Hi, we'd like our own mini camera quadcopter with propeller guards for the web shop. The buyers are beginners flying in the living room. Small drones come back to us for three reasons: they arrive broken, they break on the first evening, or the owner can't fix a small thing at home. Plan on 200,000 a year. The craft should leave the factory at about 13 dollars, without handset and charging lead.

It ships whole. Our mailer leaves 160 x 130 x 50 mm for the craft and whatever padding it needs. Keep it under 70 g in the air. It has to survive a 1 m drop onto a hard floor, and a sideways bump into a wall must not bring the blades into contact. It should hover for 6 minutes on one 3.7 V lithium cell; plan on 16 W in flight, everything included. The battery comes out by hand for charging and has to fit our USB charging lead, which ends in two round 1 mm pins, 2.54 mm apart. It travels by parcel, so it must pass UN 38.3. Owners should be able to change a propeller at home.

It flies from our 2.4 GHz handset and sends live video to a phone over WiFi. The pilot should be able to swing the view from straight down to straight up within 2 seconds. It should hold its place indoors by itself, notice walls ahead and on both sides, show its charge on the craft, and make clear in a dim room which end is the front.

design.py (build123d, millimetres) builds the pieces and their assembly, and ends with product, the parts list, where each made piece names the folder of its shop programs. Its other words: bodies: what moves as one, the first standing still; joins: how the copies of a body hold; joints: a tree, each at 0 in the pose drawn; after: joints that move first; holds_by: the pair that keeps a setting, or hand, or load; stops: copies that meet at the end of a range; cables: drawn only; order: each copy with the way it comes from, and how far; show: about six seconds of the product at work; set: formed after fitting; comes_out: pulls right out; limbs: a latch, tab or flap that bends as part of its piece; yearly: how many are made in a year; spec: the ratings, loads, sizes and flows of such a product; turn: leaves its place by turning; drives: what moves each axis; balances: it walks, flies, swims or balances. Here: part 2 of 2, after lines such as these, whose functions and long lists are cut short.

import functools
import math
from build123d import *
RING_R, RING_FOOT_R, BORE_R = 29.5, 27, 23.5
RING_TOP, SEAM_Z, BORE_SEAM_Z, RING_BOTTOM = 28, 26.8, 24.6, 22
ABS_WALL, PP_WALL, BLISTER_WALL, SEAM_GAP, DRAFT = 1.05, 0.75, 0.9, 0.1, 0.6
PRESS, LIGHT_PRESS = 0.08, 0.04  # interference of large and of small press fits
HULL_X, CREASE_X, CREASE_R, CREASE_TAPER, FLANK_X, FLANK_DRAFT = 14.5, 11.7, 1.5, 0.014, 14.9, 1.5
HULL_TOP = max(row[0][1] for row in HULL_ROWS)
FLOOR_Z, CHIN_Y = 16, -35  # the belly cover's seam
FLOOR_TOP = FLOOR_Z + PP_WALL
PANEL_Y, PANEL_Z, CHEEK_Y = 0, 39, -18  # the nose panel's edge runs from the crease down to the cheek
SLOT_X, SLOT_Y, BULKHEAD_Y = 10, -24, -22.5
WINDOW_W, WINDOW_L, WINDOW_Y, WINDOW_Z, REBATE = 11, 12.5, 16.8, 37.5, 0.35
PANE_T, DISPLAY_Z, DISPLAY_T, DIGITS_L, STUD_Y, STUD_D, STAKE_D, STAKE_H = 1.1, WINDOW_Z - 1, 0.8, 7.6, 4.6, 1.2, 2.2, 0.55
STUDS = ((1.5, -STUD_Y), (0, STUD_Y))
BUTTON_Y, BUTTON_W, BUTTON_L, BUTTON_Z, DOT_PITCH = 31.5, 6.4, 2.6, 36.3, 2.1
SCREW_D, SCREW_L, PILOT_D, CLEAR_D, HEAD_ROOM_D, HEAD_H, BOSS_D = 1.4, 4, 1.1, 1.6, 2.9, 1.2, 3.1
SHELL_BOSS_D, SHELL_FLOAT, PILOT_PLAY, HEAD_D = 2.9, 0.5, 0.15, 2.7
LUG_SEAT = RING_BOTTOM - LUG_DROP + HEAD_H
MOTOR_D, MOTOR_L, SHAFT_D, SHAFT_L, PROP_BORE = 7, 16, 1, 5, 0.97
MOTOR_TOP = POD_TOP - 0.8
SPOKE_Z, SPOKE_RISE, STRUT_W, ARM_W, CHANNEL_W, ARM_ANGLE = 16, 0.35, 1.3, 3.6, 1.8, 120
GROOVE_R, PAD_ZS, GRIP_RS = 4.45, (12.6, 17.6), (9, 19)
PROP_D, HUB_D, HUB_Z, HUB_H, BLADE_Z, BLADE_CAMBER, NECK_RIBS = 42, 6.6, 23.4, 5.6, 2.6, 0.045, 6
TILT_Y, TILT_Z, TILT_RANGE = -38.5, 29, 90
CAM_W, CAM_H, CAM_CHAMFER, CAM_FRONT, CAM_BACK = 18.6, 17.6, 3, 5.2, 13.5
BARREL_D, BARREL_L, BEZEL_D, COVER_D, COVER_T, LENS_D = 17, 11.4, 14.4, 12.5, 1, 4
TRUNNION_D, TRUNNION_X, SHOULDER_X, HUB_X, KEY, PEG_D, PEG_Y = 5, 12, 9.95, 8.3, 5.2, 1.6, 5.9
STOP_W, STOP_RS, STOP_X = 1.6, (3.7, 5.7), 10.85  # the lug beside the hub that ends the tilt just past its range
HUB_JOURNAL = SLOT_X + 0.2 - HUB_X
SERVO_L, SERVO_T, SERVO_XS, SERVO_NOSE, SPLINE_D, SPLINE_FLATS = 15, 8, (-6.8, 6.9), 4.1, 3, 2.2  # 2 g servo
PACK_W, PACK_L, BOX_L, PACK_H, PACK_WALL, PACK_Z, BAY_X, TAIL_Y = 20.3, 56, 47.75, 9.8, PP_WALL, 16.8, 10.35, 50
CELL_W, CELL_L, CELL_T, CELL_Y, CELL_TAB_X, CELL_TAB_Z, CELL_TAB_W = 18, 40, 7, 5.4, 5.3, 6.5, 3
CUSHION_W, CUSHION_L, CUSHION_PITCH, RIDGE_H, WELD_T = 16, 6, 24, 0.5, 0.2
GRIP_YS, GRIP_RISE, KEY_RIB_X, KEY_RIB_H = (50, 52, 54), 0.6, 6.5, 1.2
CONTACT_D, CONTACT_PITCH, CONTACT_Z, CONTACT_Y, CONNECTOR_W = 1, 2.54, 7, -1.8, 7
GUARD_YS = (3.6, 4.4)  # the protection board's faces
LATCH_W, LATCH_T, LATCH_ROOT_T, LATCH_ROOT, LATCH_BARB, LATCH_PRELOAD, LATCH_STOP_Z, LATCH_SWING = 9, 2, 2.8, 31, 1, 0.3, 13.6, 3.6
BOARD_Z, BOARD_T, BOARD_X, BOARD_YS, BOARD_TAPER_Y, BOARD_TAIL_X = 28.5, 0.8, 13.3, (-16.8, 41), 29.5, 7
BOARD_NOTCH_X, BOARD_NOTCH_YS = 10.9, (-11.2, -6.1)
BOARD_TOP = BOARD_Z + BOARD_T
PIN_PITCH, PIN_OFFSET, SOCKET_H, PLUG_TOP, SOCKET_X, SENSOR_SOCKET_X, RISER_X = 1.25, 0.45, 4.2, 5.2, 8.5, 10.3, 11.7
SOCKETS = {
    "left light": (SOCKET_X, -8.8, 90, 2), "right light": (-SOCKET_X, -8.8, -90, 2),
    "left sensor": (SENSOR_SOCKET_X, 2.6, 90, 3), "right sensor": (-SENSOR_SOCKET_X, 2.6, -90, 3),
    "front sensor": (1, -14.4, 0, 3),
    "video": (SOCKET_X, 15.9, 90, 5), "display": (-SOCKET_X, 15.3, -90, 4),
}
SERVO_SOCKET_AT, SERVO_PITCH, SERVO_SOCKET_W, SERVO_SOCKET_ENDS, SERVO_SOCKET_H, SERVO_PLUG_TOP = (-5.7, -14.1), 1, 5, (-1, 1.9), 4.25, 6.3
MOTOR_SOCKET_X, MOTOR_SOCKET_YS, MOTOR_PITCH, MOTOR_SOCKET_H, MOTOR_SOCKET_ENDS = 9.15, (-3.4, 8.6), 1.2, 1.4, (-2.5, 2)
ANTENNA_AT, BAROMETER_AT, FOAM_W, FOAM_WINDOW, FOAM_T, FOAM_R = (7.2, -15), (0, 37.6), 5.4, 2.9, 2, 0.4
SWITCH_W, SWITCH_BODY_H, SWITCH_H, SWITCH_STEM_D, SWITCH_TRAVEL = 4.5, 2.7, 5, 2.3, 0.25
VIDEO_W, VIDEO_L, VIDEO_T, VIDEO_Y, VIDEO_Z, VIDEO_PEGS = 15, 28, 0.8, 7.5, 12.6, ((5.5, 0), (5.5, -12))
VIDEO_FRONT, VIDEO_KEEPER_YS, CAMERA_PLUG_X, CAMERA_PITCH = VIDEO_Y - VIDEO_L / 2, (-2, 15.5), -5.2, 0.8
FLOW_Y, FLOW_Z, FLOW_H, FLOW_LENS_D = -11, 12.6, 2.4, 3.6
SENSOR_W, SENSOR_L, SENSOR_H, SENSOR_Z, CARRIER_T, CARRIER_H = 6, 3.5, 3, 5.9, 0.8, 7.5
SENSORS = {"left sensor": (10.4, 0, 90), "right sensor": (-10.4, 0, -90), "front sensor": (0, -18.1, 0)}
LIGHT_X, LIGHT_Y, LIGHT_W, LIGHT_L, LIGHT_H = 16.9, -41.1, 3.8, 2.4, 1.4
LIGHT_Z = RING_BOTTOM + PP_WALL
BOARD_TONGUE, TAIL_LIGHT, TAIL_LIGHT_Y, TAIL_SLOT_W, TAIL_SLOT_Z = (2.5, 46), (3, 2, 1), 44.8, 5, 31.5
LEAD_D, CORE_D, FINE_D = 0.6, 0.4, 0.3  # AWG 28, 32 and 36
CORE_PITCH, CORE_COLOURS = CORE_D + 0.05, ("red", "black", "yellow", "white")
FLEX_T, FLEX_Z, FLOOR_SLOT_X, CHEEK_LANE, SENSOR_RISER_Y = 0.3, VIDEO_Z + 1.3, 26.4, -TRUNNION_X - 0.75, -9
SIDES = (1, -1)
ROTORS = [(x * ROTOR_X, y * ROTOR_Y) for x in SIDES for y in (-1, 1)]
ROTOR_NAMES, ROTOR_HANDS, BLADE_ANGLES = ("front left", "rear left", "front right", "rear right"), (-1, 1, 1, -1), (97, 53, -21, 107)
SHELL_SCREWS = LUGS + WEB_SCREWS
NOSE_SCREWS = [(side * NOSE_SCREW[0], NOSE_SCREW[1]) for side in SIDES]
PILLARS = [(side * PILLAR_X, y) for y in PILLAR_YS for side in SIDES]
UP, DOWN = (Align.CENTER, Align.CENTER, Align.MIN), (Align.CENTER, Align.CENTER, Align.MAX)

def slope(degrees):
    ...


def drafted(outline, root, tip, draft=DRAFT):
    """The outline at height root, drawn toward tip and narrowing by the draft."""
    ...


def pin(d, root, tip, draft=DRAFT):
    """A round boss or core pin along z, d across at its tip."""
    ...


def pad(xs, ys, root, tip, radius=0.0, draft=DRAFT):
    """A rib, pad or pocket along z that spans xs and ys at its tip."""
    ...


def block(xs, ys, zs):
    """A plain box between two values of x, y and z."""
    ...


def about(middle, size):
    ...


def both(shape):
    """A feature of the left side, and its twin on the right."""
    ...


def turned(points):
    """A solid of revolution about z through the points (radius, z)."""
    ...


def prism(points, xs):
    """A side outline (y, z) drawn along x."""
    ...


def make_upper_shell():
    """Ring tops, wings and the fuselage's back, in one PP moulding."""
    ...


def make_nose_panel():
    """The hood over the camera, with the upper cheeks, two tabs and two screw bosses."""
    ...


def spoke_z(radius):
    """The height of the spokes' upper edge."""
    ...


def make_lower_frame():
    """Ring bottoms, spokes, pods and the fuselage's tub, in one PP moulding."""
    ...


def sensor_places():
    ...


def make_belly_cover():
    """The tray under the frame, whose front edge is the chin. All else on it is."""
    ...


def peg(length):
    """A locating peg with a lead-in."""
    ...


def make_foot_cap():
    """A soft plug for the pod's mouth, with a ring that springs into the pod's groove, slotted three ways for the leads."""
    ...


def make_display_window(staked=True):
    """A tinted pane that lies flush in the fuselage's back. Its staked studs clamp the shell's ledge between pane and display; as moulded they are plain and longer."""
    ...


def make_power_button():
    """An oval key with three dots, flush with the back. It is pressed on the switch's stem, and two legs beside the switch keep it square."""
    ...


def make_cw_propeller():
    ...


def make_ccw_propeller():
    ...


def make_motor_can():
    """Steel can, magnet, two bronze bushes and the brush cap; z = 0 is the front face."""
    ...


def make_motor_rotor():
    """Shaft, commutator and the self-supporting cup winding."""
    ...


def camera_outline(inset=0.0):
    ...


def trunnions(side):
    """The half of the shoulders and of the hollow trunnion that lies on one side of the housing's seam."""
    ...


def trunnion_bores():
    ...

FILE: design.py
def make_camera_front():
    """The housing's front half: a chamfered block and the lens barrel."""
    face = BARREL_L - COVER_T
    with BuildPart() as room:
        add(drafted(camera_outline(ABS_WALL), 0, CAM_FRONT - ABS_WALL, 1))
        add(pin(BARREL_D - 2 * ABS_WALL - 0.2, 1, face - ABS_WALL))
        for side in SIDES:  # sockets for the pegs, which also hold servo and sensor
            add(pad(about(0, PEG_D + 2 * ABS_WALL), (side * (SERVO_T / 2 + 0.15), side * CAM_H), face, 0), mode=Mode.SUBTRACT)
    with BuildPart() as front:
        add(drafted(camera_outline(), 0, CAM_FRONT, 1))
        add(pin(BARREL_D - 0.1, 1, BARREL_L))
        chamfer(front.edges().filter_by(GeomType.CIRCLE).sort_by(Axis.Z)[-1], 0.5)
        add(trunnions(1))
        add(room.part, mode=Mode.SUBTRACT)
        add(trunnion_bores(), mode=Mode.SUBTRACT)
        add(pin(BEZEL_D + 0.1, BARREL_L, face), mode=Mode.SUBTRACT)
        add(pin(BEZEL_D + 2 * REBATE + 0.1, BARREL_L, BARREL_L - REBATE), mode=Mode.SUBTRACT)
        add(pad(about(0, 1.8), (0.05 - BEZEL_D / 2, 1.7 - COVER_D / 2), face, face - 0.6), mode=Mode.SUBTRACT)  # takes the gates of bezel and cover
        Cylinder(LENS_D / 2 + 0.05, BARREL_L, align=UP, mode=Mode.SUBTRACT)
        with GridLocations(0, 2 * PEG_Y, 1, 2):
            Cylinder(PEG_D / 2 + 0.08, 3, align=UP, mode=Mode.SUBTRACT)
    return front.part


def make_camera_back():
    """The housing's rear half, whose ribs locate the servo, with the tilt's stop lug."""
    with BuildPart() as room:
        add(drafted(camera_outline(ABS_WALL), 0, ABS_WALL - CAM_BACK))
        fillet(room.faces().sort_by(Axis.Z)[0].edges(), 2.6 - ABS_WALL)
        for side in SIDES:
            add(pad(about(0, ABS_WALL), (side * (SERVO_T / 2 + 0.1), side * CAM_H), -CAM_BACK, 0), mode=Mode.SUBTRACT)
            add(pin(PEG_D + 0.2, -CAM_BACK, 0).moved(Pos(Y=side * PEG_Y)), mode=Mode.SUBTRACT)
        add(pad((-CAM_W, SERVO_XS[0] - 0.12), about(0, ABS_WALL), -CAM_BACK, -5), mode=Mode.SUBTRACT)
        add(pad(about(0, ABS_WALL - 0.02), about(0, SERVO_T + 1), -CAM_BACK, SERVO_NOSE - SERVO_L - 0.1), mode=Mode.SUBTRACT)
    with BuildPart() as back:
        add(drafted(camera_outline(), 0, -CAM_BACK))
        fillet(back.faces().sort_by(Axis.Z)[0].edges(), 2.6)
        add(trunnions(-1))
        add(pad((CAM_W / 2 - 0.5, STOP_X), about(0, STOP_W), -STOP_RS[0], -STOP_RS[1]))
        add(pad((CAM_W / 2 - 0.5, SHOULDER_X - 0.05), about(0, STOP_W + 0.05), -3, -STOP_RS[0]))
        add(room.part, mode=Mode.SUBTRACT)
        add(trunnion_bores(), mode=Mode.SUBTRACT)
        with GridLocations(0, 2 * PEG_Y, 1, 2):
            add(peg(2.6))
    return back.part


def make_lens_bezel():
    """The bright ring round the lens cover."""
    with BuildPart() as bezel:
        Cylinder(BEZEL_D / 2, COVER_T + 0.2, align=UP)
        Cylinder(COVER_D / 2, COVER_T + 0.2, align=UP, mode=Mode.SUBTRACT)
        fillet(bezel.edges().group_by(Axis.Z)[-1], 0.25)
    return bezel.part


def make_lens_cover():
    with BuildPart() as cover:
        Cylinder(COVER_D / 2 - 0.05, COVER_T, align=UP)
        Cylinder(LENS_D / 2 + 0.05, COVER_T, align=UP, mode=Mode.SUBTRACT)
    return cover.part


def spline_outline(gap=0.0):
    """The servo's output: a round shaft with two flats."""
    with BuildSketch() as outline:
        Circle((SPLINE_D + gap) / 2)
        Rectangle(SPLINE_D + 1, SPLINE_FLATS + gap, mode=Mode.INTERSECT)
    return outline.sketch


def make_tilt_hub():
    """The left trunnion, along z: it sits on the servo's flats, and its square end is keyed in the cheek."""
    length = HULL_X - ABS_WALL - 0.55 - HUB_X
    with BuildPart() as hub:
        Cylinder(TRUNNION_D / 2, HUB_JOURNAL, align=UP)
        chamfer(hub.edges().sort_by(Axis.Z)[0], 0.3)
        with BuildSketch(Plane.XY.offset(HUB_JOURNAL)):
            RectangleRounded(KEY, KEY, 0.6)
        extrude(amount=length - HUB_JOURNAL)
        extrude(spline_outline(-LIGHT_PRESS), 2.8, mode=Mode.SUBTRACT)
        add(pin(SPLINE_D, length, 3.7), mode=Mode.SUBTRACT)
    return hub.part


def make_servo_case():
    """The earless case of a built-in servo, with its gear towers."""
    with BuildPart() as case:
        add(block(SERVO_XS, about(0, SERVO_T), (SERVO_NOSE - SERVO_L, SERVO_NOSE)))
        fillet(case.edges().filter_by(Axis.X), 0.6)
        with BuildSketch(Plane.YZ.offset(SERVO_XS[1])):
            Circle(3.4)
            with Locations((0, -4)):
                Circle(2.2)
        extrude(amount=1.2)
        with BuildSketch(Plane.YZ.offset(SERVO_XS[1] - 2)):
            Circle(SPLINE_D / 2 + 0.03)
        extrude(amount=4, mode=Mode.SUBTRACT)
    return case.part


def make_servo_output():
    """Along z, from the hub's inner face."""
    with BuildPart() as output:
        Cylinder(SPLINE_D / 2, 3.3, align=DOWN)
        extrude(spline_outline(), 2.7)
    return output.part


def make_image_sensor():
    """Sensor board with its USB bridge, and the 8 x 8 lens holder."""
    with BuildPart() as sensor:
        add(block(about(0, 8), about(0, 8), (SERVO_NOSE + 0.3, 6.8)))
        with Locations((0, 0, 6.8)):
            Cylinder(3.6, 1.4, align=UP)
            Cylinder(3, 1.4, align=UP, mode=Mode.SUBTRACT)
    return sensor.part


def make_camera_lens():
    shoulder = BARREL_L - COVER_T - ABS_WALL
    with BuildPart() as lens:
        add(turned([(0, 6.8), (3, 6.8), (3, shoulder), (LENS_D / 2, shoulder), (LENS_D / 2, BARREL_L - 0.3), (0, BARREL_L - 0.3)]))
        with Locations((0, 0, BARREL_L - 1.8)):
            Sphere(1.8)
    return lens.part


# ---------------------------------------------------------------- Battery

def pack_outline(inset=0.0):
    with BuildSketch() as outline:
        with Locations((0, PACK_L / 2)):
            Rectangle(PACK_W - 2 * inset, PACK_L - 2 * inset)
        fillet(outline.vertices(), 1.5 - inset)
    return outline.sketch


def pack_mouth():
    return pad(about(0, CONNECTOR_W + 0.1), (-1, PACK_WALL + 0.5), PACK_H, CONTACT_Z - 2, draft=3)


def grip_room():
    """The hollow of the grip behind the cell's box. It is open underneath, where the detent rises into it."""
    return pad(about(0, PACK_W - 2 * PACK_WALL - 0.2), (BOX_L, PACK_L - PACK_WALL - 0.1), PACK_H, 0, 0.7)


def make_battery_tray():
    """The box for cell and protection board, with a chamfered nose, and the ribbed grip by which the pack is pulled."""
    rim = PACK_H - PACK_WALL
    with BuildPart() as room:
        add(drafted(pack_outline(PACK_WALL), rim, PACK_WALL))
        add(prism([(0, 0), (2.1, 0), (0, 2.1)], about(0, PACK_W)), mode=Mode.SUBTRACT)
        add(pad(about(0, PACK_W), (BOX_L - PACK_WALL - 0.1, PACK_L), 0, rim), mode=Mode.SUBTRACT)
    with BuildPart() as tray:
        add(drafted(pack_outline(), rim, 0))
        for y in GRIP_YS:
            add(pad(about(0, PACK_W + 2 * GRIP_RISE - 0.2), about(y, 0.8), rim, 0, 0.3))
        add(prism([(-1, -0.2), (1.3, -0.2), (-1, 1.8)], about(0, PACK_W)), mode=Mode.SUBTRACT)
        add([room.part, grip_room(), pack_mouth()], mode=Mode.SUBTRACT)
        add(both(pad(about(6, PACK_WALL), (0.6, GUARD_YS[0] - 0.1), PACK_WALL - 0.1, 5)))
        add(pad(about(0, PACK_W - 1.2), (GUARD_YS[1] + 0.15, GUARD_YS[1] + 0.15 + PACK_WALL), 0.3, rim - 0.6))  # wall between cell and board, notched for the tabs
        add(both(pad(about(CELL_TAB_X, CELL_TAB_W + 1.2), (GUARD_YS[1], CELL_Y), rim, CELL_TAB_Z - 0.8)), mode=Mode.SUBTRACT)
    return tray.part


def battery_tray_as_moulded():
    """Its rim is lower, and carries a 60 degree energy director, which melts and spreads over the rim as the weld's layer."""
    rim, half = PACK_H - PACK_WALL - WELD_T, RIDGE_H * slope(30)
    section = [(-half, 0), (half, 0), (0.03, RIDGE_H), (-0.03, RIDGE_H)]
    with BuildPart() as tray:
        add(make_battery_tray())
        split(bisect_by=Plane.XY.offset(rim), keep=Keep.BOTTOM)
        with BuildSketch(Plane.XZ.offset(-PACK_L / 2)):
            Polygon(*[(PACK_W / 2 - PACK_WALL / 2 + x, rim + z) for x, z in section], align=None)
        sweep(path=pack_outline(PACK_WALL / 2).wire().moved(Pos(Z=rim)))
        add(prism([(BOX_L - 0.1 - PACK_WALL / 2 + y, rim + z) for y, z in section], about(0, PACK_W - PACK_WALL)))
        add(pack_mouth(), mode=Mode.SUBTRACT)
    return tray.part


def make_battery_lid():
    """A plate with a chamfered nose, and an off-centre rib that keeps the pack out of the bay when it is upside down."""
    with BuildPart() as lid:
        extrude(pack_outline(), PACK_WALL)
        add(prism([(-0.4, 0.15), (1.6, PACK_WALL + 0.1), (-0.4, PACK_WALL + 0.1)], about(0, PACK_W + 1)), mode=Mode.SUBTRACT)
        add(pad(about(KEY_RIB_X, PACK_WALL), (3, TAIL_Y), 0.5, PACK_WALL + KEY_RIB_H))
        for y in (2.3, PACK_L - 3.3):  # tongues that locate it in the tray
            add(both(pad(about(PACK_W / 2 - 2 * PACK_WALL + 0.25, PACK_WALL), about(y, 1.4), 0.2, -1.2)))
        add(pad(about(0, 8), (PACK_L - 2 * PACK_WALL - 0.1, PACK_L - PACK_WALL - 0.1), 0.2, -1.2))
    return lid.part


def make_cell():
    """The pouch with its two flat tabs."""
    with BuildPart() as cell:
        add(block(about(0, CELL_W), (CELL_Y, CELL_Y + CELL_L), (PACK_WALL, PACK_WALL + CELL_T)))
        fillet(cell.edges().filter_by(Axis.Y), 1.5)
        add(both(block(about(CELL_TAB_X, CELL_TAB_W), (GUARD_YS[0] - 1, CELL_Y), about(CELL_TAB_Z, 0.2))))
    return cell.part


def make_cell_cushion():
    """Self-adhesive foam, squeezed by a third, that holds the cell and takes up its tolerance and swelling."""
    with BuildPart() as cushion:
        with BuildSketch():
            RectangleRounded(CUSHION_W, CUSHION_L, FOAM_R)
        extrude(amount=FOAM_T)
    return cushion.part


def cushion_places():
    """Two cushions lie under the lid, and one behind the cell."""
    on_top = [Pos(0, CELL_Y + (CELL_L + side * CUSHION_PITCH) / 2, PACK_WALL + CELL_T) for side in SIDES]
    return [*on_top, Location((0, CELL_Y + CELL_L, PACK_WALL + CELL_T / 2), (-90, 0, 0))]


def make_protection_board():
    """The pack's protection circuit with its two-pole socket. The cell's tabs pass two slots and are soldered on the front."""
    with BuildPart() as board:
        add(block(about(0, CELL_W - 1), GUARD_YS, (PACK_WALL, PACK_H - PACK_WALL - 0.1)))
        add(both(block(about(CELL_TAB_X, CELL_TAB_W + 0.4), GUARD_YS, (CELL_TAB_Z - 0.1, CELL_TAB_Z + 0.5))), mode=Mode.SUBTRACT)
        add(block(about(0, CONNECTOR_W), (0.3, GUARD_YS[0]), (CONTACT_Z - 2, CONTACT_Z + 1.9)))
        add(block(about(0, 6), (GUARD_YS[0] - 1, GUARD_YS[0]), (1.5, 4)))
        with Locations(Location((0, 0, CONTACT_Z), (-90, 0, 0))):
            with GridLocations(CONTACT_PITCH, 0, 2, 1):
                add(turned([(0, 0), (CONTACT_D, 0), (CONTACT_D, 0.3), (CONTACT_D / 2, 0.8), (CONTACT_D / 2, 3.5), (0, 3.5)]), mode=Mode.SUBTRACT)
    return board.part


def make_battery_plug():
    """A right-angle plug with two 1 mm bullet pins at 2.54 mm pitch; z = 0 is the board's underside."""
    level = PACK_Z + CONTACT_Z - BOARD_Z
    with BuildPart() as plug:
        add(block(about(0, CONNECTOR_W), (2 * CONTACT_Y, 0), (level - 2, 0)))
        with Locations((0, CONTACT_Y)):
            with GridLocations(CONTACT_PITCH, 0, 2, 1):
                Cylinder(CONTACT_D / 2, BOARD_T + 0.8, align=UP)
        with Locations(Location((0, 0, level), (-90, 0, 0))):
            with GridLocations(CONTACT_PITCH, 0, 2, 1):
                add(turned([(0, 0), (CONTACT_D / 2, 0), (CONTACT_D / 2, 2.9), (0.2, 3.3), (0, 3.3)]))
    return plug.part


# ---------------------------------------------------------------- Electronics

def socket_place(name):
    x, y, angle, _ = SOCKETS[name]
    return Location((x, y, BOARD_TOP), angle)


def motor_socket_spot(rotor):
    """Place and angle of a motor's socket, whose leads leave outward."""
    x, y = ROTORS[rotor]
    return math.copysign(MOTOR_SOCKET_X, x), MOTOR_SOCKET_YS[y > 0], math.copysign(90, x)


def pin_spots(poles):
    return [((k - (poles - 1) / 2) * PIN_PITCH, -PIN_OFFSET) for k in range(poles)]


@functools.cache
def board_outline():
    """Notched on both sides for the leads from below, and tapered to keep clear of the tail's skin, with a tongue for the tail light."""
    half = [(BOARD_X, BOARD_YS[0]), (BOARD_X, BOARD_NOTCH_YS[0]), *[(BOARD_NOTCH_X, y) for y in BOARD_NOTCH_YS], (BOARD_X, BOARD_NOTCH_YS[1]), (BOARD_X, BOARD_TAPER_Y), (BOARD_TAIL_X, BOARD_YS[1]), (BOARD_TONGUE[0], BOARD_YS[1]), BOARD_TONGUE]
    with BuildSketch() as outline:
        Polygon(*half, *[(-x, y) for x, y in half[::-1]], align=None)
        fillet(outline.vertices(), 1)
    return outline.sketch


def make_flight_board():
    with BuildPart() as board:
        extrude(board_outline(), BOARD_T)
        with BuildSketch():
            with Locations(*PILLARS):
                Circle(CLEAR_D / 2)
            with Locations((0, CONTACT_Y)):
                with GridLocations(CONTACT_PITCH, 0, 2, 1):
                    Circle(CONTACT_D / 2 + 0.1)
            with Locations(ANTENNA_AT):
                Circle(0.35)
            for x, y, angle, poles in SOCKETS.values():
                with Locations(Location((x, y), angle)):
                    with Locations(*pin_spots(poles)):
                        Circle(0.25)
        extrude(amount=BOARD_T, mode=Mode.SUBTRACT)
    return board.part


def plug_tongue(poles, gap=0.0):
    """The keyed part of a PicoBlade plug that enters its socket."""
    width = (poles - 1) * PIN_PITCH + 1.7
    with BuildPart() as tongue:
        add(block(about(0, width + gap), (-1.2 - gap / 2, 0.7 + gap / 2), (1, SOCKET_H)))
        add(block(about(0, width - 1.2 + gap), (0, 1.2 + gap / 2), (1, SOCKET_H)))
    return tongue.part


def make_socket(poles):
    with BuildPart() as socket:
        Box((poles - 1) * PIN_PITCH + 3, 3.2, SOCKET_H, align=UP)
        add(plug_tongue(poles, -LIGHT_PRESS), mode=Mode.SUBTRACT)
        with Locations(*pin_spots(poles)):
            Cylinder(0.22, 2, align=DOWN)
    return socket.part


def make_plug(poles):
    with BuildPart() as plug:
        add(plug_tongue(poles))
        add(block(about(0, (poles - 1) * PIN_PITCH + 3), (-1.2, 1.2), (SOCKET_H, PLUG_TOP)))
    return plug.part


def make_servo_plug(gap=0.0):
    """A JST SH plug, keyed by two ribs near its rear face, with a flange to pull it by."""
    front, rear = SERVO_SOCKET_ENDS[0] + 0.5, SERVO_SOCKET_ENDS[1] - 0.4
    with BuildPart() as plug:
        add(block(about(0, SERVO_SOCKET_W - 1.2 + gap), (front - gap / 2, rear + gap / 2), (SERVO_PLUG_TOP - 5, SERVO_PLUG_TOP)))
        add(block(about(0, SERVO_SOCKET_W - 0.6 + gap), about(rear - 0.6, 0.6 + gap), (SERVO_PLUG_TOP - 5, SERVO_PLUG_TOP)))
        add(block(about(0, SERVO_SOCKET_W), (front - 0.3, rear + 0.3), (SERVO_PLUG_TOP - 1, SERVO_PLUG_TOP)))
    return plug.part


def make_servo_socket():
    with BuildPart() as socket:
        add(block(about(0, SERVO_SOCKET_W), SERVO_SOCKET_ENDS, (0, SERVO_SOCKET_H)))
        add(make_servo_plug(-LIGHT_PRESS), mode=Mode.SUBTRACT)
    return socket.part


def make_motor_plug(gap=0.0):
    """A flat Pico-EZmate plug, keyed by its shoulders, that drops into its socket from above."""
    with BuildPart() as plug:
        add(block(about(0, 2.6 + gap), (MOTOR_SOCKET_ENDS[0], 1.2 + gap / 2), (0.25, MOTOR_SOCKET_H)))
        add(block(about(0, 3.4 + gap), about(-0.9, 1.4 + gap), (0.25, MOTOR_SOCKET_H)))
    return plug.part


def make_motor_socket():
    with BuildPart() as socket:
        add(block(about(0, MOTOR_PITCH + 3), MOTOR_SOCKET_ENDS, (0, MOTOR_SOCKET_H)))
        add(make_motor_plug(-LIGHT_PRESS), mode=Mode.SUBTRACT)
    return socket.part


def make_camera_plug(gap=0.0):
    """A keyed JST SUR plug, which enters the video board's socket along +y; z = 0 is the board's upper face."""
    with BuildPart() as plug:
        add(block(about(0, 3 * CAMERA_PITCH + 1.2 + gap), (-1.5, 2), (0.3, 1.2 + gap)))
        add(block(about(0, 1.2 + gap), (-1.5, 2), (1, 1.5 + gap)))
    return plug.part


def make_switch_body():
    with BuildPart() as body:
        Box(SWITCH_W, SWITCH_W, SWITCH_BODY_H, align=UP)
        stem, foot = SWITCH_STEM_D / 2 + 0.04, 1.5 - SWITCH_TRAVEL
        add(turned([(0, foot), (stem + 0.4, foot), (stem + 0.4, 2), (stem, 2), (stem, SWITCH_BODY_H), (0, SWITCH_BODY_H)]), mode=Mode.SUBTRACT)
    return body.part


def make_switch_plunger():
    stem = SWITCH_STEM_D / 2
    return turned([(0, 1.5), (stem + 0.4, 1.5), (stem + 0.4, 2), (stem, 2), (stem, SWITCH_H), (0, SWITCH_H)])


def make_antenna():
    """A quarter-wave wire from the board into the left cheek, away from cell and motor leads."""
    x, y = ANTENNA_AT
    high, side = BOARD_TOP + 3, RISER_X + 0.5
    with BuildPart() as antenna:
        with BuildLine() as path:
            FilletPolyline((x, y, BOARD_Z - 0.3), (x, y, high), (side, y - side + x, high), (side, TILT_Y + 8.2, high), (side, TILT_Y + 8.2, high - 9.7), radius=1.5)
        with BuildSketch(Plane.XY.offset(BOARD_Z - 0.3)):
            with Locations(ANTENNA_AT):
                Circle(0.3)
        sweep(path=path.line)
    return antenna.part


def make_foam(window=0.0):
    """Open-cell foam that keeps light and rotor wash off the barometer: a collar with a window, and a plain pad on it."""
    with BuildPart() as foam:
        with BuildSketch():
            RectangleRounded(FOAM_W, FOAM_W, FOAM_R)
            if window:
                RectangleRounded(window, window, FOAM_R, mode=Mode.SUBTRACT)
        extrude(amount=FOAM_T)
    return foam.part


def make_display():
    """A two-digit LED module on its carrier; z = 0 is the carrier's upper face."""
    with BuildPart() as display:
        Box(WINDOW_W + 0.6, WINDOW_L + 0.6, DISPLAY_T, align=DOWN)
        with Locations(*STUDS):
            Cylinder(STUD_D / 2 + 0.1, DISPLAY_T, align=DOWN, mode=Mode.SUBTRACT)
        Box(WINDOW_W - 2.2, DIGITS_L, 0.8, align=UP)
    return display.part


def make_video_board():
    """The bought video module: board, encoder, flash, radio can, the cameras' connectors, and an aerial that points away from the cell."""
    with BuildPart() as board:
        with BuildSketch():
            RectangleRounded(VIDEO_W, VIDEO_L, 1)
            with Locations(VIDEO_PEGS[1]):
                Circle(PEG_D / 2 + 0.1, mode=Mode.SUBTRACT)
            with Locations(VIDEO_PEGS[0]):
                SlotOverall(PEG_D + 0.8, PEG_D + 0.2, 90, mode=Mode.SUBTRACT)
        extrude(amount=VIDEO_T)
        for xs, ys, height in (((-4, 3), (-9, -2), 0.9), ((-5, 0), (0, 4), 1.2), ((-3.5, 3.5), (6, 12), 1.4), (about(CAMERA_PLUG_X, 4.4), (-13.6, -10.6), 1.8), ((-2, 3), (-14, -11.5), 1)):
            add(block(xs, ys, (VIDEO_T, VIDEO_T + height)))
        add(make_camera_plug(-LIGHT_PRESS).moved(Pos(CAMERA_PLUG_X, -VIDEO_L / 2, VIDEO_T)), mode=Mode.SUBTRACT)
        with BuildSketch(Plane.XZ.offset(VIDEO_L / 2 - 1)):
            with Locations((4.3, 1)):
                Circle(0.3)
        extrude(amount=15)
    return board.part


def make_flow_camera():
    with BuildPart() as camera:
        Box(6, 6, FLOW_H, align=UP)
        Cylinder(FLOW_LENS_D / 2, 1.4, align=DOWN)
    return camera.part


def make_obstacle_sensor():
    """An infrared emitter and receiver with a baffle between them, at the foot of an upright carrier; it looks along -y."""
    with BuildPart() as sensor:
        Box(SENSOR_W, SENSOR_L, SENSOR_H, align=UP)
        add(block(about(0, SENSOR_W), (SENSOR_L / 2 - CARRIER_T, SENSOR_L / 2), (0, CARRIER_H)))
        with Locations((0, -SENSOR_L / 2, SENSOR_H / 2)):
            with GridLocations(2.6, 0, 2, 1):
                Sphere(0.9)
        add(block(about(0, 0.5), (-SENSOR_L / 2 - 1.2, 0), (0.2, SENSOR_H)))
    return sensor.part


def make_light():
    with BuildPart() as light:
        Box(LIGHT_W, LIGHT_L, LIGHT_H, align=UP)
    return light.part


def make_tail_light():
    """A side-looking red LED, which shines along +y."""
    with BuildPart() as light:
        Box(*TAIL_LIGHT, align=UP)
    return light.part


def make_screw():
    """TAPPING 1.4x4, with its cross recess."""
    r = SCREW_D / 2
    with BuildPart() as screw:
        add(turned([(0, -SCREW_L), (0.15, -SCREW_L), (r, 1.1 - SCREW_L), (r, 0), (HEAD_D / 2, 0), (HEAD_D / 2, 0.7), (0.95, 1.15), (0, 1.15)]))
        with Locations((0, 0, 0.55)):
            Box(1.4, 0.35, 1, align=UP, mode=Mode.SUBTRACT)
            Box(0.35, 1.4, 1, align=UP, mode=Mode.SUBTRACT)
    return screw.part


# ---------------------------------------------------------------- Leads

def lead(corners, finish, d=CORE_D, on_camera=0):
    """A cable along straight runs, bent at a little over three diameters; its first points may ride on the camera."""
    corners = [Vector(p) for p in corners]
    runs = [(b - a).normalized() for a, b in zip(corners, corners[1:])]
    points = [(corners[0], runs[0])]
    for corner, before, after in zip(corners[1:], runs, runs[1:]):
        reach = 3.15 * d * slope(before.get_angle(after) / 2)
        if (corner - before * reach - points[-1][0]).length > 0.3:
            points.append((corner - before * reach, before))
        points.append((corner + after * reach, after))
    if (corners[-1] - points[-1][0]).length < 0.3:
        points.pop()
    points.append((corners[-1], runs[-1]))
    return {"d": d, "finish": finish, "through": [["camera" if k < on_camera else "frame", [round(v, 2) for v in p], [round(v, 3) for v in way]] for k, (p, way) in enumerate(points)]}


def over_plug(socket, shift, rise=0.0):
    """The last corner above a socket's plug, and the end in it; shift is along its row of pins."""
    x, y, angle, _ = SOCKETS[socket]
    pole, top = (x, y + shift) if angle else (x + shift, y), BOARD_TOP + PLUG_TOP
    return [(*pole, top + 1.4 + rise), (*pole, top)]


def cores(socket):
    """Each core's place along the plug, its place in the loom, and its colour; red is on pin 1, and a fifth pole stays empty."""
    angle, poles = SOCKETS[socket][2:]
    way, colours = math.copysign(1, angle), CORE_COLOURS[:poles]
    return [(way * (k - (poles - 1) / 2) * PIN_PITCH, way * (k - (len(colours) - 1) / 2) * CORE_PITCH, f"{colour} rubber") for k, colour in enumerate(colours)]


def motor_lead(rotor, pole, finish):
    """Out of the brush cap, up the pod's groove, under the arm, through the web and round the board's edge."""
    (x, y), web_z = ROTORS[rotor], SEAM_Z - 1.1 - pole * LEAD_D / 2
    sx, sy, cap, groove = math.copysign(1, x), math.copysign(1, y), MOTOR_TOP - MOTOR_L, GROOVE_R - 0.4
    arm = [(0.25, cap), (0.25, cap - 1.9), (groove, cap - 1.9), (groove, spoke_z(GROOVE_R) - 1.9), (RING_FOOT_R + 0.2, spoke_z(RING_FOOT_R) - 1.7), (RING_FOOT_R + 0.2, web_z)]
    spots = [Vector(radius, LEAD_D / 2 * pole, z).rotate(Axis.Z, ARM_ANGLE) for radius, z in arm]
    row, riser, level = motor_socket_spot(rotor)[1] + sy * pole * MOTOR_PITCH / 2, sx * (BOARD_X + 0.9), BOARD_TOP + 0.85
    board = [(riser, row, web_z), (riser, row, level), (sx * (MOTOR_SOCKET_X - MOTOR_SOCKET_ENDS[0]), row, level)]
    return lead([(x + sx * p.X, y - sy * p.Y, p.Z) for p in spots] + board, finish, LEAD_D)


def light_lead(socket, shift, s, finish):
    """From the light, between cheek and ring, and up through the board's notch."""
    side, y, z, end = math.copysign(1, SOCKETS[socket][0]), SOCKETS[socket][1] + shift, LIGHT_Z + 0.5, over_plug(socket, shift)
    start, lane, riser, top = side * (LIGHT_X - 0.9 + 2 * s), side * (HULL_X + 0.9 + s), side * (BOARD_NOTCH_X + 0.4), LIGHT_Z + LIGHT_H
    return lead([(start, LIGHT_Y, top), (start, LIGHT_Y, top + 2.2), (lane, LIGHT_Y + 8, z), (lane, y, z), (riser, y, z), (riser, y, end[0][2]), *end], finish)


def tub_loop(x, near, far):
    """Spare length in the tub, ahead of the battery, that lets the belly cover come off with its leads plugged in."""
    return [(x, near, FLOOR_TOP + 3), (x, far, FLOOR_TOP + 3), (x, far, FLOOR_TOP + 6.5)]


def side_sensor_lead(socket, shift, s, finish):
    """Forward under the floor, up into the tub, and on through the board's notch."""
    side, top, end = math.copysign(1, SENSORS[socket][0]), SENSOR_Z + CARRIER_H, over_plug(socket, shift, s + 0.45)
    x, low, y = SENSORS[socket][0] - side * (SENSOR_L - CARRIER_T) / 2, top + 1.75 + s, BOARD_NOTCH_YS[1] - 1.1
    lane, riser = x + side * s, side * (RISER_X + s)
    loop = tub_loop(lane, SENSOR_RISER_Y, BOARD_YS[0] + 1.5)
    rising = [(lane, y, loop[-1][2]), (riser, y, SEAM_Z), (riser, y, BOARD_TOP + 3), (end[0][0], y + 4.5, end[0][2])]
    return lead([(x, s, top), (x, s, low), (lane, SENSOR_RISER_Y, low), *loop, *rising, *end], finish)


def front_sensor_lead(shift, s, finish):
    """Up into the tub, and round the board's front edge."""
    y, riser, end = SENSORS["front sensor"][1] + (SENSOR_L - CARRIER_T) / 2, BOARD_YS[0] - 1, over_plug("front sensor", shift)
    x, loop = end[0][0], tub_loop(s, y, SENSOR_RISER_Y)
    return lead([(s, y, SENSOR_Z + CARRIER_H), *loop, (x, riser, loop[-1][2]), (x, riser, end[0][2]), *end], finish)


def video_lead(shift, s, finish):
    """From the video board's front edge up into the tub, round the flight board's front edge, and back over it."""
    x, inner, outer, riser, z, end = VIDEO_W / 2 - 1.3 - s, 4 - s, WINDOW_W / 2 + 1.5 - s, BOARD_YS[0] - 0.7, VIDEO_Z + VIDEO_T / 2, over_plug("video", shift)
    loop, high, top = tub_loop(x, SENSOR_RISER_Y, BOARD_YS[0] + 1.5), FLOOR_TOP + 9.5, end[0][2]
    rising = [(x, SENSOR_RISER_Y, loop[-1][2]), (x, SENSOR_RISER_Y, high), (inner, riser, high), (inner, riser, top)]
    back = [(inner, SENSOR_RISER_Y, top), (outer, 0, top), (outer, end[0][1] - 3.5, top)]
    return lead([(x, VIDEO_FRONT, z), (x, SENSOR_RISER_Y, z), *loop, *rising, *back, *end], finish)


def servo_lead(place, finish):
    """From the servo through the hollow trunnion, with a slack loop in the right cheek for the tilt; place counts from the middle core."""
    s, top, pole = place * CORE_PITCH, BOARD_TOP + SERVO_PLUG_TOP, (SERVO_SOCKET_AT[0] + place * SERVO_PITCH, SERVO_SOCKET_AT[1] + sum(SERVO_SOCKET_ENDS) / 2)
    z, end, lane = TILT_Z + 0.45 + s, [(*pole, top + 1.75 + s), (*pole, top)], CHEEK_LANE + 0.5
    loop = [(CHEEK_LANE, TILT_Y + 6 + s, z), (CHEEK_LANE, TILT_Y + 6 + s, z - 5), (lane, TILT_Y + 12 - s, z - 5), (lane, TILT_Y + 12 - s, z + 2)]
    return lead([(SERVO_XS[0], TILT_Y, z), (CHEEK_LANE, TILT_Y, z), *loop, (lane, BULKHEAD_Y + 3, z + 2), (-SLOT_X - 0.9, end[0][1] - 1, end[0][2]), *end], finish, on_camera=2)


def camera_lead(k, finish):
    """One of four loose cores: from the image sensor under the servo, through the hollow trunnion, slack down the cheek, and over a loop in the tub to its plug."""
    s, under, z = (k - 1.5) * (FINE_D + 0.05), TILT_Z - SERVO_T / 2, TILT_Z - 0.55
    start, wall, y, tub = -3 + s, SERVO_XS[0] - 0.75, TILT_Y + s, BOARD_YS[0] + 0.4
    x, low, high, level = CAMERA_PLUG_X - (k - 1.5) * CAMERA_PITCH, FLOOR_TOP + 1.4 + s, FLOOR_TOP + 8.5, VIDEO_Z + VIDEO_T + 0.75
    housing = [(start, TILT_Y - 5.6, under), (start, TILT_Y - 5.6, under - 1.3), (start, y, under - 1.3), (wall, y, under - 1.3), (wall, y, z)]
    cheek = [(CHEEK_LANE, y, z), (CHEEK_LANE, y, low + 3.5), (CHEEK_LANE + 0.5, BULKHEAD_Y - 3, low + 1), (CHEEK_LANE + 0.5, tub, low)]
    loop = [(x, tub, low), (x, tub, high), (x, FLOW_Y, high), (x, FLOW_Y, level), (x, VIDEO_FRONT - 1.5, level)]
    return lead(housing + cheek + loop, finish, FINE_D, on_camera=9)

def display_lead(k, shift, finish):
    """Forward in a long loop, so that it is plugged in with the upper shell standing beside the frame, and back to the socket."""
    (x, y, _, _), top, lane = SOCKETS["display"], BOARD_TOP + PLUG_TOP, 0.5 * k
    out, back, turn, z = lane - 3.3, -WINDOW_W / 2 - 0.8 - lane, -9.5 - lane, DISPLAY_Z - DISPLAY_T / 2
    return lead([(out, WINDOW_Y - WINDOW_L / 2 - 0.3, z), (out, turn, z), (back, turn, z), (back, y + shift - 3.5, z), (x, y + shift, z), (x, y + shift, top)], finish)


def leads():
    colours = {-1: ("red rubber", "blue rubber"), 1: ("black rubber", "white rubber")}  # the plus lead, red or white, is on pin 1 of every motor's plug
    return [
        *[motor_lead(k, pole, colour) for k, hand in enumerate(ROTOR_HANDS) for pole, colour in zip(SIDES, colours[hand])],
        *[light_lead(name, *core) for name in ("left light", "right light") for core in cores(name)],
        *[side_sensor_lead(name, *core) for name in ("left sensor", "right sensor") for core in cores(name)],
        *[front_sensor_lead(*core) for core in cores("front sensor")],
        *[video_lead(*core) for core in cores("video")],
        *[display_lead(k, shift, colour) for k, (shift, _, colour) in enumerate(cores("display"))],
        *[servo_lead(place, f"{colour} rubber") for place, colour in zip((-1, 0, 1), CORE_COLOURS)],
        *[camera_lead(k, f"{colour} rubber") for k, colour in enumerate(("red", "white", "green", "black"))],
        lead([(0.5, FLOW_Y + 3, FLEX_Z), (0.5, VIDEO_FRONT, FLEX_Z)], "#b5701f plastic", FLEX_T),  # the flow camera's short, straight flex
    ]


# ---------------------------------------------------------------- Assembly

def sockets_of(poles):
    return [name for name, socket in SOCKETS.items() if socket[3] == poles]


def rotors_of(hand):
    return [k for k, h in enumerate(ROTOR_HANDS) if h == hand]


def motor_socket_places():
    return [Location((x, y, BOARD_TOP), angle) for x, y, angle in map(motor_socket_spot, range(len(ROTORS)))]


def rotor_place(k, z, turning=False):
    return Location((*ROTORS[k], z), BLADE_ANGLES[k] * turning)


if __name__ == "__main__":
    camera, hub, pack = Location((0, TILT_Y, TILT_Z), (90, 0, 0)), Location((HUB_X, TILT_Y, TILT_Z), (0, 90, 0)), Pos(Z=PACK_Z)
    front_face, switch = camera * Pos(Z=BARREL_L - COVER_T), Pos(0, BUTTON_Y, BOARD_TOP)
    can, rotor, foot, screw, sensor, light = make_motor_can(), make_motor_rotor(), make_foot_cap(), make_screw(), make_obstacle_sensor(), make_light()
    cw, ccw, cushion, motor_socket, motor_plug = make_cw_propeller(), make_ccw_propeller(), make_cell_cushion(), make_motor_socket(), make_motor_plug()
    socket, plug = {n: make_socket(n) for n in (2, 3, 4, 5)}, {n: make_plug(n) for n in (2, 3, 4, 5)}
    from_below = [(x, y, LUG_SEAT) for x, y in SHELL_SCREWS] + [(x, y, TILT_Z - PP_WALL) for x, y in NOSE_SCREWS] + [(x, y, FLOOR_Z - PP_WALL) for x, y in PILLARS]
    assembly = Compound(children=[
        Location() * make_lower_frame(),  # Lower frame-1
        Location() * make_upper_shell(),  # Upper shell-1
        Location() * make_nose_panel(),  # Nose panel-1
        Location() * make_belly_cover(),  # Belly cover-1
        Location() * make_display_window(),  # Display window-1
        Pos(Y=BUTTON_Y) * make_power_button(),  # Power button-1
        *[Location((x, y, 0), 180 * (x < 0)) * foot for x, y in ROTORS],  # Foot cap
        *[rotor_place(k, MOTOR_TOP) * can for k in rotors_of(-1)],  # CW motor stator
        *[rotor_place(k, MOTOR_TOP) * rotor for k in rotors_of(-1)],  # CW motor rotor
        *[rotor_place(k, HUB_Z, True) * cw for k in rotors_of(-1)],  # CW propeller
        *[rotor_place(k, MOTOR_TOP) * can for k in rotors_of(1)],  # CCW motor stator
        *[rotor_place(k, MOTOR_TOP) * rotor for k in rotors_of(1)],  # CCW motor rotor
        *[rotor_place(k, HUB_Z, True) * ccw for k in rotors_of(1)],  # CCW propeller
        camera * make_camera_front(),  # Camera front-1
        camera * make_camera_back(),  # Camera back-1
        front_face * make_lens_bezel(),  # Lens bezel-1
        front_face * make_lens_cover(),  # Lens cover-1
        camera * make_image_sensor(),  # Image sensor-1
        camera * make_camera_lens(),  # Camera lens-1
        camera * make_servo_case(),  # Tilt servo case-1
        hub * make_servo_output(),  # Tilt servo output-1
        hub * make_tilt_hub(),  # Tilt hub-1
        pack * make_battery_tray(),  # Battery tray-1
        pack * Pos(Z=PACK_H - PACK_WALL) * make_battery_lid(),  # Battery lid-1
        pack * make_cell(),  # Battery cell-1
        *[pack * place * cushion for place in cushion_places()],  # Cell cushion
        pack * make_protection_board(),  # Protection board-1
        Pos(Z=BOARD_Z) * make_flight_board(),  # Flight board-1
        Pos(Z=BOARD_Z) * make_battery_plug(),  # Battery plug-1
        switch * make_switch_body(),  # Power switch-1
        switch * make_switch_plunger(),  # Switch plunger-1
        Location() * make_antenna(),  # Radio antenna-1
        Pos(*BAROMETER_AT, BOARD_TOP) * make_foam(FOAM_WINDOW),  # Barometer collar-1
        Pos(*BAROMETER_AT, BOARD_TOP + FOAM_T) * make_foam(),  # Barometer pad-1
        *[socket_place(name) * socket[2] for name in sockets_of(2)],  # Two-pin socket
        *[socket_place(name) * socket[3] for name in sockets_of(3)],  # Three-pin socket
        *[socket_place(name) * socket[4] for name in sockets_of(4)],  # Four-pin socket
        *[socket_place(name) * socket[5] for name in sockets_of(5)],  # Five-pin socket
        *[socket_place(name) * plug[2] for name in sockets_of(2)],  # Two-pin plug
        *[socket_place(name) * plug[3] for name in sockets_of(3)],  # Three-pin plug
        *[socket_place(name) * plug[4] for name in sockets_of(4)],  # Four-pin plug
        *[socket_place(name) * plug[5] for name in sockets_of(5)],  # Five-pin plug
        Pos(*SERVO_SOCKET_AT, BOARD_TOP) * make_servo_socket(),  # Servo socket-1
        Pos(*SERVO_SOCKET_AT, BOARD_TOP) * make_servo_plug(),  # Servo plug-1
        *[place * motor_socket for place in motor_socket_places()],  # Motor socket
        *[place * motor_plug for place in motor_socket_places()],  # Motor plug
        Pos(CAMERA_PLUG_X, VIDEO_FRONT, VIDEO_Z + VIDEO_T) * make_camera_plug(),  # Camera plug-1
        Pos(0, WINDOW_Y, DISPLAY_Z) * make_display(),  # Display-1
        Pos(0, VIDEO_Y, VIDEO_Z) * make_video_board(),  # Video board-1
        Pos(0, FLOW_Y, FLOW_Z) * make_flow_camera(),  # Flow camera-1
        *[place * sensor for place in sensor_places()],  # Obstacle sensor
        *[Pos(side * LIGHT_X, LIGHT_Y, LIGHT_Z) * light for side in SIDES],  # Light
        Pos(0, TAIL_LIGHT_Y, BOARD_TOP) * make_tail_light(),  # Tail light-1
        *[Location(spot, (180, 0, 0)) * screw for spot in from_below],  # Screw
        *[Pos(x, y, BOARD_TOP) * screw for x, y in PILLARS],  # Screw
    ])


def copies(piece, count, first=1):
    return [f"{piece}-{k}" for k in range(first, first + count)]


def put(names, way=None, travel=0):
    names = [names] if isinstance(names, str) else names
    return {"put": names, "from": way, "travel": travel} if way else {"put": names}


def moulded(folder, material, finish):
    return {"folder": folder, "material": material, "finish": finish}


def bought(name, finish, grams, material="ABS"):
    return {"bought": name, "finish": finish, "grams": grams, "material": material}


GREY, DARK, BLACK = "#cbcbc7 plastic", "#55565a plastic", "#2e2f31 plastic"
ABOVE, BELOW, AHEAD, BEHIND = [0, 0, 1], [0, 0, -1], [0, -1, 0], [0, 1, 0]
POLES = {2: "Two-pin", 3: "Three-pin", 4: "Four-pin", 5: "Five-pin"}
SOCKET_COPIES, PLUG_COPIES = ([c for n, word in POLES.items() for c in copies(f"{word} {kind}", len(sockets_of(n)))] + [f"Servo {kind}-1"] + copies(f"Motor {kind}", 4) for kind in ("socket", "plug"))
CUSHIONS = copies("Cell cushion", 3)
MOTORS = [("CCW" if hand > 0 else "CW", rotors_of(hand).index(k) + 1) for k, hand in enumerate(ROTOR_HANDS)]
STATORS, ARMATURES, PROPELLERS = ([f"{hand} {kind}-{n}" for hand, n in MOTORS] for kind in ("motor stator", "motor rotor", "propeller"))
CW_MOTOR, CCW_MOTOR = (f"coreless brushed motor 716, 7 x 16 mm, 3.7 V 7 W, 39000 rpm loaded, {hand}" for hand in ("clockwise", "anticlockwise"))
SERVO, CAMERA, SWITCH = "2 g micro servo 3.7 V with potentiometer, 180 degrees, 0.02 N m", "1080p USB camera module with M6 lens and four-core lead", "tactile switch PTS647SK50, 2.5 N"


def spin(degrees):
    return {f"{name} rotor": hand * degrees for name, hand in zip(ROTOR_NAMES, ROTOR_HANDS)}


product = {
    "name": "D16 mini camera quadcopter with propeller guards (toy drone)",
    "yearly": 200000,
    "pieces": {
        # Frame, upper shell, belly cover and battery case share one grey PP, an impact copolymer
        "Lower frame": moulded("lower_frame", "PP", GREY),
        "Upper shell": moulded("upper_shell", "PP", GREY),
        "Nose panel": moulded("nose_panel", "ABS", GREY),
        "Belly cover": moulded("belly_cover", "PP", GREY),
        "Display window": {**moulded("display_window", "PC", "#34363a plastic"), "set": True},
        "Power button": moulded("power_button", "ABS", GREY),
        "Foot cap": moulded("foot_cap", "TPE", "#b9babb plastic"),
        "CW propeller": moulded("cw_propeller", "PA6", BLACK),
        "CCW propeller": moulded("ccw_propeller", "PA6", BLACK),
        "Camera front": moulded("camera_front", "ABS", DARK),
        "Camera back": moulded("camera_back", "ABS", DARK),
        "Lens bezel": moulded("lens_bezel", "ABS", "#f2f2f0 plastic"),
        "Lens cover": moulded("lens_cover", "ABS", "#1c1c1e plastic"),
        "Tilt hub": moulded("tilt_hub", "acetal (POM)", "white plastic"),
        "Battery tray": {**moulded("battery_tray", "PP", GREY), "set": True},
        "Battery lid": moulded("battery_lid", "PP", GREY),
        "Flight board": {"folder": "flight_board", "material": "FR4", "finish": "green plastic"},
        "Barometer collar": {"folder": "barometer_collar", "material": "foam", "finish": "black foam"},
        "Barometer pad": {"folder": "barometer_pad", "material": "foam", "finish": "black foam"},
        "Cell cushion": {"folder": "cell_cushion", "material": "foam", "finish": "black foam"},
        "CW motor stator": bought(CW_MOTOR, "nickel", 2.2, "steel"),
        "CW motor rotor": bought(CW_MOTOR, "copper", 0.5, "steel"),
        "CCW motor stator": bought(CCW_MOTOR, "nickel", 2.2, "steel"),
        "CCW motor rotor": bought(CCW_MOTOR, "copper", 0.5, "steel"),
        "Tilt servo case": bought(SERVO, "black plastic", 1.9),
        "Tilt servo output": bought(SERVO, "white plastic", 0.1, "acetal (POM)"),
        "Image sensor": bought(CAMERA, "black plastic", 0.25),
        "Camera lens": bought(CAMERA, "#7d4d5a plastic", 0.15),
        "Battery cell": bought("lithium polymer cell 701840, 3.7 V 0.45 Ah 25C", "aluminium", 9.5, "aluminium"),
        "Protection board": bought("1S battery protection board 10 A with thermistor, reversed-charger cut-off and two-pole socket", "green plastic", 0.4, "FR4"),
        "Battery plug": bought("two-pole right-angle battery plug with 1 mm bullet pins, 9 A", "black plastic", 0.3, "PA6"),
        "Power switch": bought(SWITCH, "stainless steel", 0.08),
        "Switch plunger": bought(SWITCH, "black plastic", 0.02),
        "Radio antenna": bought("2.4 GHz quarter-wave wire antenna", "brass", 0.05, "brass"),
        **{f"{word} socket": bought(f"Molex PicoBlade 53047 header, {n} poles", "#ece6d2 plastic", 0.03 * n, "PA6") for n, word in POLES.items()},
        **{f"{word} plug": bought(f"Molex PicoBlade 51021 plug, {n} poles", "white plastic", 0.02 * n, "PA6") for n, word in POLES.items()},
        "Servo socket": bought("JST SH header BM03B-SRSS-TB, 3 poles, 1 A", "#ece6d2 plastic", 0.08, "PA6"),
        "Servo plug": bought("JST SH plug SHR-03V-S-B, 3 poles, 1 A", "white plastic", 0.04, "PA6"),
        "Motor socket": bought("Molex Pico-EZmate 78171 header, 2 poles, 3 A", "black plastic", 0.03, "PA6"),
        "Motor plug": bought("Molex Pico-EZmate 78172 plug, 2 poles, 3 A on AWG 28", "black plastic", 0.02, "PA6"),
        "Camera plug": bought("JST SUR plug, 4 poles", "white plastic", 0.02, "PA6"),
        "Display": bought("two-digit LED segment display module with I2C driver, 3 V 10 mA", "black plastic", 0.3),
        "Video board": bought("2.4 GHz WiFi video module with antenna, 3.7 V 1 W", "#1d2a44 plastic", 1.2, "FR4"),
        "Flow camera": bought("optical flow camera module with flex tail", "black plastic", 0.15),
        "Obstacle sensor": bought("infrared obstacle sensor, emitter and receiver with baffle, 20 degree beam, 3 V 15 mA, three-core lead", "#25202e plastic", 0.1),
        "Light": bought("white LED 3 V 20 mA with leads", "#4a4c50 plastic", 0.03),
        "Tail light": bought("side-looking red LED 2 V 20 mA, 3 x 2 x 1 mm", "#a3262a plastic", 0.01),
        "Screw": {"bought": f"TAPPING {SCREW_D}x{SCREW_L}"},
    },
    "bodies": {
        "frame": ["Lower frame-1"],
        **{f"{name} propeller": [armature, propeller] for name, armature, propeller in zip(ROTOR_NAMES, ARMATURES, PROPELLERS)},
        "camera": ["Camera front-1", "Camera back-1", "Lens bezel-1", "Lens cover-1", "Image sensor-1", "Camera lens-1", "Tilt servo case-1"],
        "battery": ["Battery tray-1", "Battery lid-1", "Battery cell-1", "Protection board-1", *CUSHIONS],
        "button": ["Power button-1", "Switch plunger-1"],
    },
    "joins": [
        # A motor is pressed in until three catches snap under it. Besides its press, a foot cap has its ring, and lights, sensors and flow camera lie under keepers.
        # The video board has no join: it lies on two pegs, under the frame's four keepers.
        *[[name, "Lower frame-1", join] for name in STATORS for join in ("press", "snap")],
        *[[name, "Lower frame-1", "press"] for name in copies("Foot cap", 4) + copies("Light", 2)],
        *[[propeller, armature, "press"] for propeller, armature in zip(PROPELLERS, ARMATURES)],
        *[[name, "Belly cover-1", "press"] for name in copies("Obstacle sensor", 3) + ["Flow camera-1"]],
        *[[name, "Flight board-1", "solder"] for name in SOCKET_COPIES + ["Battery plug-1", "Power switch-1", "Radio antenna-1", "Tail light-1"]],
        *[[plug, socket, "press"] for plug, socket in zip(PLUG_COPIES + ["Camera plug-1"], SOCKET_COPIES + ["Video board-1"])],  # friction locks, which unplug
        *[[name, "Camera front-1", "glue"] for name in ("Lens bezel-1", "Lens cover-1", "Camera lens-1")],
        ["Camera back-1", "Camera front-1", "glue"],
        ["Tilt hub-1", "Tilt servo output-1", "press"],
        ["Display window-1", "Display-1", "stake"],  # with the upper shell's ledge between them
        ["Barometer collar-1", "Flight board-1", "glue"],
        ["Barometer pad-1", "Barometer collar-1", "glue"],
        ["Power button-1", "Switch plunger-1", "press"],
        ["Protection board-1", "Battery cell-1", "solder"],
        *[[name, "Battery cell-1", "glue"] for name in CUSHIONS],
        ["Battery lid-1", "Battery tray-1", "weld"],  # ultrasonic, on the ridge that is moulded on the tray's rim
    ],
    "joints": [
        *[{"name": f"{name} rotor", "type": "hinge", "on": "frame", "moves": f"{name} propeller", "at": [x, y, MOTOR_TOP], "axis": ABOVE} for name, (x, y) in zip(ROTOR_NAMES, ROTORS)],
        {"name": "camera tilt", "type": "hinge", "on": "frame", "moves": "camera", "at": [0, TILT_Y, TILT_Z], "axis": [1, 0, 0], "range": [-TILT_RANGE, TILT_RANGE]},  # the stop lug meets the cheek 3 degrees further
        # The pack itself bends the detent aside by its ramps, going in and coming out: no finger has to hold it.
        {"name": "battery", "type": "slide", "on": "frame", "moves": "battery", "at": [0, BOX_L / 2, PACK_Z], "axis": BEHIND, "range": [0, PACK_L], "comes_out": True, "after": {"latch": LATCH_SWING}, "holds_by": ["Battery tray-1", "Lower frame-1"]},
        {"name": "button", "type": "slide", "on": "frame", "moves": "button", "at": [0, BUTTON_Y, BUTTON_Z], "axis": BELOW, "range": [0, SWITCH_TRAVEL], "holds_by": ["Switch plunger-1", "Power switch-1"]},
    ],
    "limbs": [{"name": "latch", "of": "Lower frame-1", "box": [[-LATCH_W / 2 - 0.3, LATCH_ROOT + 0.6, FLOOR_TOP - LATCH_ROOT_T - 0.3], [LATCH_W / 2 + 0.3, PACK_L, FLOOR_TOP + LATCH_BARB + 0.3]], "at": [0, LATCH_ROOT + 0.6, FLOOR_TOP - LATCH_T / 2], "axis": [-1, 0, 0], "range": [0, LATCH_SWING]}],
    "stops": [
        {"joint": "battery", "at": 0, "between": ["Battery tray-1", "Lower frame-1"]},
        {"joint": "button", "at": 0, "between": ["Switch plunger-1", "Power switch-1"]},
        {"joint": "button", "at": SWITCH_TRAVEL, "between": ["Switch plunger-1", "Power switch-1"]},
    ],
    "drives": [
        *[{"joint": f"{name} rotor", "by": [stator, armature], "rated": 0.0008, "peak": 0.0012, "speed": 39000 * 6} for name, stator, armature in zip(ROTOR_NAMES, STATORS, ARMATURES)],
        {"joint": "camera tilt", "by": ["Tilt servo case-1", "Tilt servo output-1"], "rated": 0.01, "peak": 0.02, "speed": 120},
    ],
    "balances": True,
    # VBAT, 3.7 V, 4 A in hover and 8.7 A at peak: cell (11 A), protection board (10 A), battery plug (9 A), the flight board's plane.
    #   Four rotor motors, 1.3 A in hover and 2.1 A at peak each: a low-side AO3400A with flyback diode and gate pull-down, two AWG 28 leads, a 3 A Pico-EZmate plug with plus on pin 1.
    #   The motors of each side return through a 15 milliohm shunt. The controller reads the sum of both and holds it to 8 A;
    #   a blocked rotor draws up to 5.7 A, and when the sum stays a fifth (0.4 A at least) above what throttle and cell voltage ask for 0.2 s, the controller pulls all four gates low.
    #   Two lights, 18 mA each at most: a series resistor, two leads and a shared low-side switch that flashes them.
    #   The red tail light, 18 mA at most: its own series resistor on the board, and the same switch.
    # VAUX, 3.7 V, 0.5 A, switched from VBAT by an AO3401A when the craft is on:
    #   tilt servo, 0.2 A: a three-core lead (supply, ground, pulse) through the hollow trunnion, on the only JST SH plug;
    #   video board, 0.3 A: a four-core lead (supply, ground, serial pair) on the only five-pole plug; it feeds the flow camera by a flex tail,
    #   and the main camera by four loose cores (supply, ground, USB pair) through the hollow trunnion.
    # +3V0, 0.15 A, from a regulator that the power button starts and the controller holds on:
    #   controller, inertial sensor, barometer and radio on the board; display by a four-core lead (I2C) on the only four-pole PicoBlade plug; three obstacle sensors by three-core leads, all with one pin-out.
    # No PicoBlade or SH contact (1 A) carries more than 0.3 A.
    # The power button carries only the regulator's enable current.
    # The emergency stop is a command from the handset, on which the controller pulls all four gates low.
    "cables": leads(),
    "order": [
        {"group": "camera", "steps": [
            put("Camera front-1"), put(["Camera lens-1", "Image sensor-1"], BEHIND, 14), put(["Tilt servo case-1", "Tilt servo output-1"], BEHIND, 8), put("Camera back-1", BEHIND, 16),
            put("Tilt hub-1", [1, 0, 0], 6), put("Lens bezel-1", AHEAD, 4), put("Lens cover-1", AHEAD, 4)]},
        {"group": "board", "steps": [
            put("Flight board-1"), put(["Power switch-1", "Switch plunger-1"], ABOVE, 4), put(SOCKET_COPIES, ABOVE, 6), put("Battery plug-1", BELOW, 4), put("Radio antenna-1", ABOVE, 10), put("Tail light-1", ABOVE, 4),
            put("Barometer collar-1", ABOVE, 6), put("Barometer pad-1", ABOVE, 6), put("Power button-1", ABOVE, 6)]},
        {"group": "belly", "steps": [put("Belly cover-1"), put(copies("Obstacle sensor", 3), ABOVE, 12), put("Flow camera-1", ABOVE, 8), put("Video board-1", ABOVE, 8)]},
        {"group": "canopy", "steps": [put("Upper shell-1"), put("Display window-1", ABOVE, 5), put("Display-1", BELOW, 15)]},
        {"group": "cell", "steps": [put("Battery cell-1"), put("Protection board-1", AHEAD, 5), put(CUSHIONS[:2], ABOVE, 4), put(CUSHIONS[2], BEHIND, 4)]},
        {"group": "pack", "steps": [put("Battery tray-1"), put("@cell", ABOVE, 12), put("Battery lid-1", ABOVE, 4)]},
        put("Lower frame-1"),
        *[put([stator, armature], BELOW, 26) for stator, armature in zip(STATORS, ARMATURES)],
        put(copies("Foot cap", 4), BELOW, 6),
        put(copies("Light", 2), ABOVE, 8),
        put("@belly", BELOW, 8),  # its leads come up through the floor's front window, into the open tub
        put(copies("Screw", 4, 13), BELOW, 10),
        put("@camera", ABOVE, 16),
        {"put": ["Camera plug-1"], "path": [[0, -3.5, 0], [0, 0, 16]]},
        put("@board", ABOVE, 14),
        put(copies("Screw", 4, 17), ABOVE, 10),
        put(PLUG_COPIES, ABOVE, 6),  # each plug comes on its unit's lead
        put("@canopy", ABOVE, 18),
        {**put("Nose panel-1", [0, -0.9, 0.42], 30), "turn": {"at": [0, PANEL_Y, HULL_TOP], "axis": [1, 0, 0], "angle": -25}},  # tabs first, then down over the camera
        put(copies("Screw", 12), BELOW, 24),
        put("@pack", BEHIND, PACK_L),
        put(PROPELLERS, ABOVE, 10),
    ],
    "show": [
        {"move": {"button": SWITCH_TRAVEL}, "seconds": 0.2},
        {"move": {"button": 0}, "light": True, "seconds": 0.2},
        {"move": spin(720), "seconds": 1},
        {"move": {**spin(2520), "camera tilt": -TILT_RANGE}, "seconds": 1.3, "steady": True},
        {"move": {**spin(5400), "camera tilt": TILT_RANGE}, "seconds": 2, "steady": True},
        {"move": {**spin(7200), "camera tilt": 0}, "seconds": 1.3, "steady": True},
    ],
    "spec": {"size": [140, 116, None], "grams": 55, "volts": 3.7, "watts": 16, "run_hours": 0.1},
}
